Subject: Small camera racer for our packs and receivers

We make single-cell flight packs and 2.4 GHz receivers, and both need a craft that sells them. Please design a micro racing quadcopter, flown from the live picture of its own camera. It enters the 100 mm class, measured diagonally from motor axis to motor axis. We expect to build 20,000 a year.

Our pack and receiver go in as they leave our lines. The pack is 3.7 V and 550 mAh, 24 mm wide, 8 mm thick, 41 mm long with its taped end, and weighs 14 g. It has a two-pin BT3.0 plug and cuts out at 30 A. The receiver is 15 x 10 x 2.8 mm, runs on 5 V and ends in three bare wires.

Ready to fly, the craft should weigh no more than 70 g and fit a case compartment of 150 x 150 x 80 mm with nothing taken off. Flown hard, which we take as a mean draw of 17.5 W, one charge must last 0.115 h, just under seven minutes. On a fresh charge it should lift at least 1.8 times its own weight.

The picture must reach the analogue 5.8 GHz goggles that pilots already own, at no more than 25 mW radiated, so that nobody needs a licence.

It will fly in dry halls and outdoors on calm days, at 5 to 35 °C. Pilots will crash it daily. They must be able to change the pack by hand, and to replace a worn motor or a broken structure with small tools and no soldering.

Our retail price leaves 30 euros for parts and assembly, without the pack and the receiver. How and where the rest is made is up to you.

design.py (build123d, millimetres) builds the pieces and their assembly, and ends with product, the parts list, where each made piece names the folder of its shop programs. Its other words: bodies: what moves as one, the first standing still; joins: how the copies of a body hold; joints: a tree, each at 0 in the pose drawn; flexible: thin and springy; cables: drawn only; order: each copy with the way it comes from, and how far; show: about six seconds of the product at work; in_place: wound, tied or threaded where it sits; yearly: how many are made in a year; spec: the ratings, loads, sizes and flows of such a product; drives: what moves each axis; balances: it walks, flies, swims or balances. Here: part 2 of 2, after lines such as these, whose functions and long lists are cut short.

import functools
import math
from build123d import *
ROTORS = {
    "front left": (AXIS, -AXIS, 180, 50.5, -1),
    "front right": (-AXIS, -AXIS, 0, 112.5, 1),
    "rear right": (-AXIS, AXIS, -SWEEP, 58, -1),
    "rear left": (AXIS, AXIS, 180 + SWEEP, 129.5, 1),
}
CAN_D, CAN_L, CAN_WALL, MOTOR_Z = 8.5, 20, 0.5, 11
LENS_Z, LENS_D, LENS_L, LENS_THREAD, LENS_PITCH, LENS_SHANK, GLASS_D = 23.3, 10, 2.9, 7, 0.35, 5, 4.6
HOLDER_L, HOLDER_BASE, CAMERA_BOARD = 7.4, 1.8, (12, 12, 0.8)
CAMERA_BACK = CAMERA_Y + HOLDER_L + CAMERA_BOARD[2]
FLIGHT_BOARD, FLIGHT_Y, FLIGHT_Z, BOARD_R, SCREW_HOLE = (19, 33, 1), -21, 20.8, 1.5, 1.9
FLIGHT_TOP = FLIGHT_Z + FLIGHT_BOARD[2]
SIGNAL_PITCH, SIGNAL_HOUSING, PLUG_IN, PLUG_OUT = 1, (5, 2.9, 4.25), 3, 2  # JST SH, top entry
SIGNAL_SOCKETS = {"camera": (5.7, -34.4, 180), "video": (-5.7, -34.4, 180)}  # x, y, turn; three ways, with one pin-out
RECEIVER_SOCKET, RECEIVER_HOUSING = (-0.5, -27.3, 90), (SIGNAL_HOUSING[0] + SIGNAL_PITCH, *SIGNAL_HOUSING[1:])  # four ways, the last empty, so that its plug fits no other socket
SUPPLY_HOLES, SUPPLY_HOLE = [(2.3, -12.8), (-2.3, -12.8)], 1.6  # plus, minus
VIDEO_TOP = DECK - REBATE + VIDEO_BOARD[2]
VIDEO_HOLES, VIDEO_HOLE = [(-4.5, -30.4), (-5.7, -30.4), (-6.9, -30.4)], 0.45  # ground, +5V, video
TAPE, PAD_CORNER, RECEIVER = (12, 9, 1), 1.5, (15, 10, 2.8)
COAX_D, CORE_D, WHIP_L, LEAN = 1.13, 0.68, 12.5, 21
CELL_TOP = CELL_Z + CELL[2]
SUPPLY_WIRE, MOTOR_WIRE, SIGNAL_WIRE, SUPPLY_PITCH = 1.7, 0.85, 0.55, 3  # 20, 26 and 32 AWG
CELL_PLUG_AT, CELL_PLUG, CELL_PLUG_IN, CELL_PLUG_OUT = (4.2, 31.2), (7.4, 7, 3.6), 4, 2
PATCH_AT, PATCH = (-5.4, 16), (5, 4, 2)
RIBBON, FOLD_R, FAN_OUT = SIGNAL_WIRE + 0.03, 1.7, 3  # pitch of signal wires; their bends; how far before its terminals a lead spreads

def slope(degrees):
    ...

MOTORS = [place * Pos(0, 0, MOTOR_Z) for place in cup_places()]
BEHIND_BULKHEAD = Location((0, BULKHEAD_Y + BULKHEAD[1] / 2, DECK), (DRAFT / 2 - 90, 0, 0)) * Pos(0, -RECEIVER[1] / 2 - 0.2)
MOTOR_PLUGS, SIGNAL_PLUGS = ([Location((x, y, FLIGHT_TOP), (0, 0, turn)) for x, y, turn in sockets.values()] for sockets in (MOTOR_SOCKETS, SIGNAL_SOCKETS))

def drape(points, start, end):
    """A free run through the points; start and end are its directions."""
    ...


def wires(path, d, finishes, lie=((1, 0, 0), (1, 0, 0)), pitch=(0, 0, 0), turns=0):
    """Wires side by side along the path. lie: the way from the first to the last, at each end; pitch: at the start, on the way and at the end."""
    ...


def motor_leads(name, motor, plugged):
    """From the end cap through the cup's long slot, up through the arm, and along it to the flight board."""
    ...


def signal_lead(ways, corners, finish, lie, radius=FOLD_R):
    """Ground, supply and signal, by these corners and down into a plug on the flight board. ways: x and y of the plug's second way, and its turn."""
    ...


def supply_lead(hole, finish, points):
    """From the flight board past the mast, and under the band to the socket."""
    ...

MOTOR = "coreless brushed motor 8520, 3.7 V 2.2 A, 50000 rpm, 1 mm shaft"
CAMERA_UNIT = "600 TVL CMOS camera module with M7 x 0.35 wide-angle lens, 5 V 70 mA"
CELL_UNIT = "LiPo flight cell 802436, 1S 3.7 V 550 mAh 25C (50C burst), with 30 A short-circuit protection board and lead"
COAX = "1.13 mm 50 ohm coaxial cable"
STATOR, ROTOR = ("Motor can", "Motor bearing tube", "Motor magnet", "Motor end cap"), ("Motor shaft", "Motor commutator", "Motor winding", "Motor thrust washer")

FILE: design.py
PROPELLERS = ["Propeller CW-1", "Propeller CCW-1", "Propeller CW-2", "Propeller CCW-2"]
NUMBERED = list(enumerate(ROTORS, 1))
SIGNAL_TOP = FLIGHT_TOP + SIGNAL_HOUSING[2] + PLUG_OUT
OVER_PLUGS, UNDER_BOARD, BOARD_FRONT = SIGNAL_TOP + FOLD_R + 0.05, VIDEO_TOP + FOLD_R + 0.05, FLIGHT_Y - FLIGHT_BOARD[1] / 2 - 0.9
RECEIVER_LEAD, AERIAL = ((BEHIND_BULKHEAD * Pos(x, y, TAPE[2] + z)).position for x, y, z in ((0, -RECEIVER[1] / 2, RECEIVER[2] / 2), (7, RECEIVER[1] / 2 - 1, RECEIVER[2])))
RECEIVER_WAYS = (RECEIVER_SOCKET[0], RECEIVER_SOCKET[1] - SIGNAL_PITCH / 2, RECEIVER_SOCKET[2])
ON_CELL = CELL_TOP + SUPPLY_WIRE / 2 + 0.05
PLUG_MIDDLE, PLUG_BACK, PATCH_BACK = CELL_TOP + CELL_PLUG[2] / 2, CELL_PLUG_AT[1] + CELL_PLUG[1] + CELL_PLUG_OUT, PATCH_AT[1] + PATCH[1] / 2


def copies(name, count):
    return [f"{name}-{k}" for k in range(1, count + 1)]


def motor_parts(k):
    return [f"{name}-{k}" for name in STATOR + ROTOR] + [f"{name}-{k + n}" for name in ("Motor bush", "Motor brush") for n in (0, 4)]


def spin(turns):
    return {name: hand * 360 * turns for name, (*_, hand) in ROTORS.items()}


BOARD_SOCKETS = [*copies("Motor socket", 4), *copies("Signal socket", 2), "Receiver socket-1"]

product = {
    "name": "Micro FPV racing quadcopter",
    "yearly": 20000,
    "pieces": {
        "Frame": {"folder": "frame", "material": "ABS", "finish": "black plastic"},
        "Canopy": {"folder": "canopy", "material": "ABS", "finish": "#ff4a26 plastic"},
        "Propeller CW": {"folder": "propeller_cw", "material": "PA6", "finish": "black plastic"},
        "Propeller CCW": {"folder": "propeller_ccw", "material": "PA6", "finish": "black plastic"},
        "Foot": {"folder": "foot", "material": "silicone", "finish": "#d42a28 rubber"},
        "Flight board": {"folder": "flight_board", "material": "FR4", "finish": "black plastic"},
        "Video board": {"folder": "video_board", "material": "FR4", "finish": "black plastic"},
        "Mounting tape": {"folder": "mounting_tape", "material": "foam", "finish": "dark grey foam"},
        "Cell pad": {"folder": "cell_pad", "material": "foam", "finish": "black foam"},
        "Antenna sleeve": {"folder": "antenna_sleeve", "material": "brass C360", "finish": "nickel"},
        "Motor can": {"bought": MOTOR, "material": "steel DC01", "finish": "nickel", "grams": 1.9},
        "Motor bearing tube": {"bought": MOTOR, "material": "brass C360", "finish": "brass", "grams": 0.25},
        "Motor bush": {"bought": MOTOR, "material": "sintered bronze", "finish": "bronze", "grams": 0.02},
        "Motor magnet": {"bought": MOTOR, "finish": "steel", "grams": 2.1},
        "Motor end cap": {"bought": MOTOR, "material": "PBT-GF30", "finish": "black plastic", "grams": 0.1},
        "Motor brush": {"bought": MOTOR, "material": "nickel silver", "finish": "silver", "grams": 0.005},
        "Motor shaft": {"bought": MOTOR, "material": "stainless steel 420", "finish": "steel", "grams": 0.15},
        "Motor commutator": {"bought": MOTOR, "finish": "brass", "grams": 0.05},
        "Motor winding": {"bought": MOTOR, "material": "copper", "finish": "copper", "grams": 0.5},
        "Motor thrust washer": {"bought": MOTOR, "material": "PTFE", "finish": "white plastic", "grams": 0.002},
        "Lens barrel": {"bought": CAMERA_UNIT, "material": "PC", "finish": "black plastic", "grams": 0.5,
                        "threads": [{"male": True, "d": LENS_THREAD, "pitch": LENS_PITCH, "from": [0, 0, 0], "to": [0, 0, -LENS_SHANK]}]},
        "Lens glass": {"bought": CAMERA_UNIT, "material": "glass", "finish": "#23283a plastic", "grams": 0.1},
        "Camera holder": {"bought": CAMERA_UNIT, "material": "PC", "finish": "black plastic", "grams": 0.3,
                          "threads": [{"male": False, "d": LENS_THREAD, "pitch": LENS_PITCH, "from": [0, 0, 0], "to": [0, 0, 0.8 - HOLDER_L]}]},
        "Camera board": {"bought": CAMERA_UNIT, "material": "FR4", "finish": "green plastic", "grams": 0.6},
        "Board screw": {"bought": "TAPPING 1.7x6"},
        "Motor socket": {"bought": "Hirose DF61-2P-2.2V power socket, 5 A", "material": "PBT-GF30", "finish": "black plastic", "grams": 0.08},
        "Motor plug": {"bought": "Hirose DF61-2S-2.2C power plug, 5 A", "material": "PBT-GF30", "finish": "black plastic", "grams": 0.06},
        "Signal socket": {"bought": "JST BM03B-SRSS-TB socket", "material": "PA6", "finish": "#e8e2d0 plastic", "grams": 0.07},
        "Signal plug": {"bought": "JST SHR-03V-S plug", "material": "PA6", "finish": "white plastic", "grams": 0.03},
        "Receiver socket": {"bought": "JST BM04B-SRSS-TB socket", "material": "PA6", "finish": "#e8e2d0 plastic", "grams": 0.08},
        "Receiver plug": {"bought": "JST SHR-04V-S plug", "material": "PA6", "finish": "white plastic", "grams": 0.04},
        "Receiver": {"bought": "2.4 GHz PPM micro receiver in shrink sleeve, 5 V 30 mA", "finish": "#5a6470 plastic", "grams": 1.2},
        "Antenna cable": {"bought": COAX, "material": "copper", "finish": "black plastic", "grams": 0.15},
        "Antenna whip": {"bought": COAX, "material": "copper", "finish": "white plastic", "grams": 0.02},
        "Antenna cover": {"bought": "clear heat-shrink tube 4.8 mm", "material": "LDPE", "finish": "clear", "grams": 0.1, "flexible": True},
        "Antenna tie": {"bought": "cable tie 1.8 x 71", "material": "PA6", "finish": "black plastic", "grams": 0.04, "flexible": True},
        "Cell": {"bought": CELL_UNIT, "finish": "#d9dbdc plastic", "grams": 13},
        "Cell protection board": {"bought": CELL_UNIT, "material": "FR4", "finish": "green plastic", "grams": 0.4},
        "Cell tab tape": {"bought": CELL_UNIT, "finish": "#d8b21c plastic", "grams": 0.5},
        "Cell lead patch": {"bought": CELL_UNIT, "finish": "white plastic", "grams": 0.1},
        "Supply socket": {"bought": "BT3.0 battery socket, 15 A, 30 A peak", "material": "PA6", "finish": "white plastic", "grams": 0.3},
        "Cell plug": {"bought": "BT3.0 battery plug, 15 A, 30 A peak", "material": "PA6", "finish": "white plastic", "grams": 0.3},
        "Band": {"bought": "rubber ring 20 x 1.8", "material": "rubber NR", "finish": "black rubber", "grams": 0.2},
    },
    "bodies": {"frame": ["Frame-1"], **{f"{name} rotor": [*(f"{part}-{k}" for part in ROTOR), PROPELLERS[k - 1]] for k, name in NUMBERED}},
    "joins": [
        *[[f"Motor can-{k}", "Frame-1", "press"] for k, _ in NUMBERED],
        *[[PROPELLERS[k - 1], f"Motor shaft-{k}", "press"] for k, _ in NUMBERED],
        *[[f"Foot-{k}", "Frame-1", "snap"] for k, _ in NUMBERED],
        ["Canopy-1", "Frame-1", "snap"], ["Camera holder-1", "Frame-1", "snap"],
        ["Antenna tie-1", "Frame-1", "tie"], ["Antenna tie-1", "Antenna cable-1", "tie"],
        *[[name, "Flight board-1", "solder"] for name in BOARD_SOCKETS],
        ["Antenna cable-1", "Video board-1", "solder"], ["Antenna sleeve-1", "Antenna cable-1", "solder"],
        # Plugs hold by their sprung contacts and friction locks, and pull out by hand
        *[[f"Motor plug-{k}", f"Motor socket-{k}", "press"] for k, _ in NUMBERED],
        *[[f"Signal plug-{k}", f"Signal socket-{k}", "press"] for k in (1, 2)], ["Receiver plug-1", "Receiver socket-1", "press"], ["Cell plug-1", "Supply socket-1", "press"],
        # Tape and pad are self-adhesive, and peel off for a repair
        ["Mounting tape-1", "Frame-1", "glue"], ["Receiver-1", "Mounting tape-1", "glue"], ["Cell pad-1", "Frame-1", "glue"],
        # The cover slides on loose and is shrunk with hot air
        ["Antenna cover-1", "Antenna sleeve-1", "press"],
        # The band is a closed ring, hooked on with about 5 N on the cell; it also holds the socket down by its leads
        ["Band-1", "Frame-1", "tie"], ["Band-1", "Cell-1", "tie"], ["Supply socket-1", "Cell-1", "rests"],
        # Within bought units, as their makers join them
        ["Lens glass-1", "Lens barrel-1", "glue"], ["Camera board-1", "Camera holder-1", "glue"], ["Cell tab tape-1", "Cell-1", "glue"], ["Cell lead patch-1", "Cell-1", "glue"],
    ],
    "joints": [{"name": name, "type": "hinge", "on": "frame", "moves": f"{name} rotor", "at": [x, y, MOTOR_Z + CAN_L], "axis": [0, 0, 1]} for name, (x, y, *_) in ROTORS.items()],
    # Direct drive. The motor gives 1.3 mN m at 33,000 rpm and 2 A. Its propeller takes 0.8 mN m in a hover (15 g, 18,000 rpm),
    # and holds it to 26,000 rpm at full throttle on a charged cell (32 g, 1.7 mN m)
    "drives": [{"joint": name, "by": [f"Motor can-{k}", f"Motor shaft-{k}"], "rated": 0.0013, "peak": 0.0035, "speed": 33000 * 6} for k, name in NUMBERED],
    "balances": True,
    # Rails
    #   VBAT, 3.7 V: the cell, through its protection board, its plug (the isolator) and the 20 AWG pair, to J1 of the flight board. 3.5 A in a hover, 4.7 A mean when flown hard, 10.5 A at full throttle,
    #     and 20 A at the very most, with all four motors at rest on a full cell. Cell (27 A in bursts), plug (30 A) and planes bear that; the pack's board trips at 30 A, so only on a short.
    #   +5V, 0.3 A: the flight board's boost converter U4; feeds the video board and the camera, and LOGIC through Q5.
    #   LOGIC, 5 V, 0.1 A: feeds the receiver and U5. For setting up, the USB socket feeds it alone, through D6, and shuts Q5: the transmitter stays off, and nothing reaches the cell, which is charged off the craft.
    #   +3V3: U5 on the flight board, 60 mA, for processor, gyro and current amplifiers; U2 on the video board, 150 mA, for the transmitter.
    # Loads and inputs
    #   Motors, 0.63 ohm: 1.2 A each in a hover, 2.5 A at full throttle, 5 A at peak torque while they run up (under 0.1 s), 6 A blocked. Each has a 60 A low-side MOSFET (Q1 to Q4), a flyback diode
    #     for 3 A mean (D1 to D4, which take 1.5 A at worst), a 2 milliohm shunt (R13 to R16) that the processor reads through an amplifier (U7 to U10, 0.4 V an ampere), a 5 A plug (J2 to J5) and a 26 AWG pair along its arm.
    #     Cutting a motor that stays over 3.5 A for 0.2 s is the firmware's job
    #   Gyro and accelerometer U2: in the middle of the flight board, by I2C, with its own low-pass filter against the motors' 300 to 430 Hz. There are no encoders or brakes.
    #   Set-up port: J8, with a TVS array (U6) on its two data lines.
    #   Receiver: J6, three wires (ground, LOGIC, pulse train) in a four-way plug. The gates are pulled down; cutting them on disarming or a lost link is the firmware's job
    #   Camera: J7, and video board: J9, three wires each (ground, +5V, video). No lead goes to the canopy.
    "cables": [
        *[wire for name, motor, plugged in zip(ROTORS, MOTORS, MOTOR_PLUGS) for wire in motor_leads(name, motor, plugged)],
        *supply_lead(SUPPLY_HOLES[0], "red", [(3.2, 9), (5.6, 17.5), (5.7, 23), (5.6, 27.5)]),
        *supply_lead(SUPPLY_HOLES[1], "black", [(-2.4, 7.5), (0, 13.5), (3.1, 20), (3.2, 24), (2.9, 27.5)]),
        # The cell's lead, under the band and round to its plug
        *wires(drape([(PATCH_AT[0] - 1, PATCH_BACK, ON_CELL), (-6.2, 23.5, ON_CELL), (-6, 29, ON_CELL + 0.05), (-6.6, 35, 28.4), (-6.3, 40.8, 29.8), (-2.4, 46, 29.6), (3.5, 45.4, 28.3),
                      (CELL_PLUG_AT[0] + SUPPLY_PITCH / 2, PLUG_BACK, PLUG_MIDDLE)], (0, 1, 0), (0, -1, 0)), SUPPLY_WIRE, ("red",)),
        *wires(drape([(PATCH_AT[0] + 1, PATCH_BACK, ON_CELL), (-4.2, 23.5, ON_CELL), (-4.1, 29, ON_CELL), (-5.4, 34, ON_CELL), (-7.9, 39.6, 26.7), (-6.3, 44.2, 26.4), (-2.6, 45.7, 26.5), (1.2, 44.1, 27),
                      (CELL_PLUG_AT[0] - SUPPLY_PITCH / 2, PLUG_BACK, PLUG_MIDDLE)], (0, 1, 0), (0, -1, 0)), SUPPLY_WIRE, ("black",)),
        # Receiver, camera and video board to the flight board, and the receiver's aerial along the deck
        *signal_lead(RECEIVER_WAYS, [RECEIVER_LEAD, (0, RECEIVER_LEAD.Y, OVER_PLUGS), (4.6, RECEIVER_WAYS[1], OVER_PLUGS)], "white", (1, 0, 0), [FOLD_R + RIBBON] * 2 + [FOLD_R]),
        *signal_lead(SIGNAL_SOCKETS["camera"], [(3.5, CAMERA_BACK, 28.2), (3.5, -42.5, 28.2), (SIGNAL_SOCKETS["camera"][0], -38, OVER_PLUGS)], "yellow", (-1, 0, 0)),
        *signal_lead(SIGNAL_SOCKETS["video"], [(*VIDEO_HOLES[1], VIDEO_TOP), (*VIDEO_HOLES[1], UNDER_BOARD), (VIDEO_HOLES[1][0], BOARD_FRONT, UNDER_BOARD), (SIGNAL_SOCKETS["video"][0], BOARD_FRONT, OVER_PLUGS)], "yellow", (-1, 0, 0)),
        *wires(drape([AERIAL, (8.4, -35, 17.7), (8.9, -31, 17.6), (8.9, -20, 17.6), (8.6, -9.3, 17.6)], (0, 1, 0), (0, 1, 0)), SIGNAL_WIRE, ("dark grey",)),
    ],
    "order": [
        {"put": ["Frame-1"]},
        {"put": copies("Foot", 4), "from": [0, 0, -1], "travel": 10},
        *[{"put": motor_parts(k), "from": [0, 0, 1], "travel": 20} for k, _ in NUMBERED],
        {"put": ["Camera holder-1", "Camera board-1", "Lens barrel-1", "Lens glass-1"], "from": [0, 0, 1], "travel": 20},
        {"put": ["Mounting tape-1"], "from": [0, 1, 0], "travel": 4},
        {"put": ["Receiver-1"], "path": [[0, 2, 0], [0, 0, 15]]},
        {"group": "transmitter", "steps": [
            {"put": ["Video board-1"]},
            {"put": ["Antenna cable-1", "Antenna whip-1"], "from": [0, 0, 1], "travel": 10},
            {"put": ["Antenna sleeve-1"], "from": [0, slope(LEAN), 1], "travel": 28},
            {"put": ["Antenna cover-1"], "from": [0, slope(LEAN), 1], "travel": 34},
        ]},
        {"put": ["@transmitter"], "from": [0, 0, 1], "travel": 20},
        {"put": ["Board screw-3", "Board screw-4"], "from": [0, 0, 1], "travel": 12},
        {"put": ["Antenna tie-1"], "in_place": "tied"},
        {"group": "flight controller", "steps": [
            {"put": ["Flight board-1"]},
            {"put": BOARD_SOCKETS, "from": [0, 0, 1], "travel": 6},
        ]},
        {"put": ["@flight controller"], "from": [0, 0, 1], "travel": 20},
        {"put": ["Board screw-1", "Board screw-2"], "from": [0, 0, 1], "travel": 12},
        {"put": copies("Motor plug", 4), "from": [0, 0, 1], "travel": 8},
        {"put": [*copies("Signal plug", 2), "Receiver plug-1"], "from": [0, 0, 1], "travel": 8},
        {"put": ["Canopy-1"], "from": [0, 0, 1], "travel": 25},
        {"put": ["Cell pad-1"], "from": [0, 0, 1], "travel": 5},
        {"put": ["Cell-1", "Cell protection board-1", "Cell tab tape-1", "Cell lead patch-1"], "from": [0, 1, 0], "travel": 45},
        {"put": ["Supply socket-1"], "from": [0, 0, 1], "travel": 10},
        {"put": ["Band-1"], "in_place": "wound"},
        {"put": PROPELLERS, "from": [0, 0, 1], "travel": 10},
        {"put": ["Cell plug-1"], "from": [0, 1, 0], "travel": 10},
    ],
    "show": [
        {"move": spin(1), "seconds": 1.5},
        {"move": spin(7), "seconds": 2, "steady": True},
        {"move": {name: hand * 360 * (12 + hand) for name, (*_, hand) in ROTORS.items()}, "seconds": 1.5, "steady": True},
        {"move": spin(15), "seconds": 1.5},
    ],
    "spec": {"grams": 60, "volts": 3.7, "watts": 17.5, "run_hours": 0.115},
}
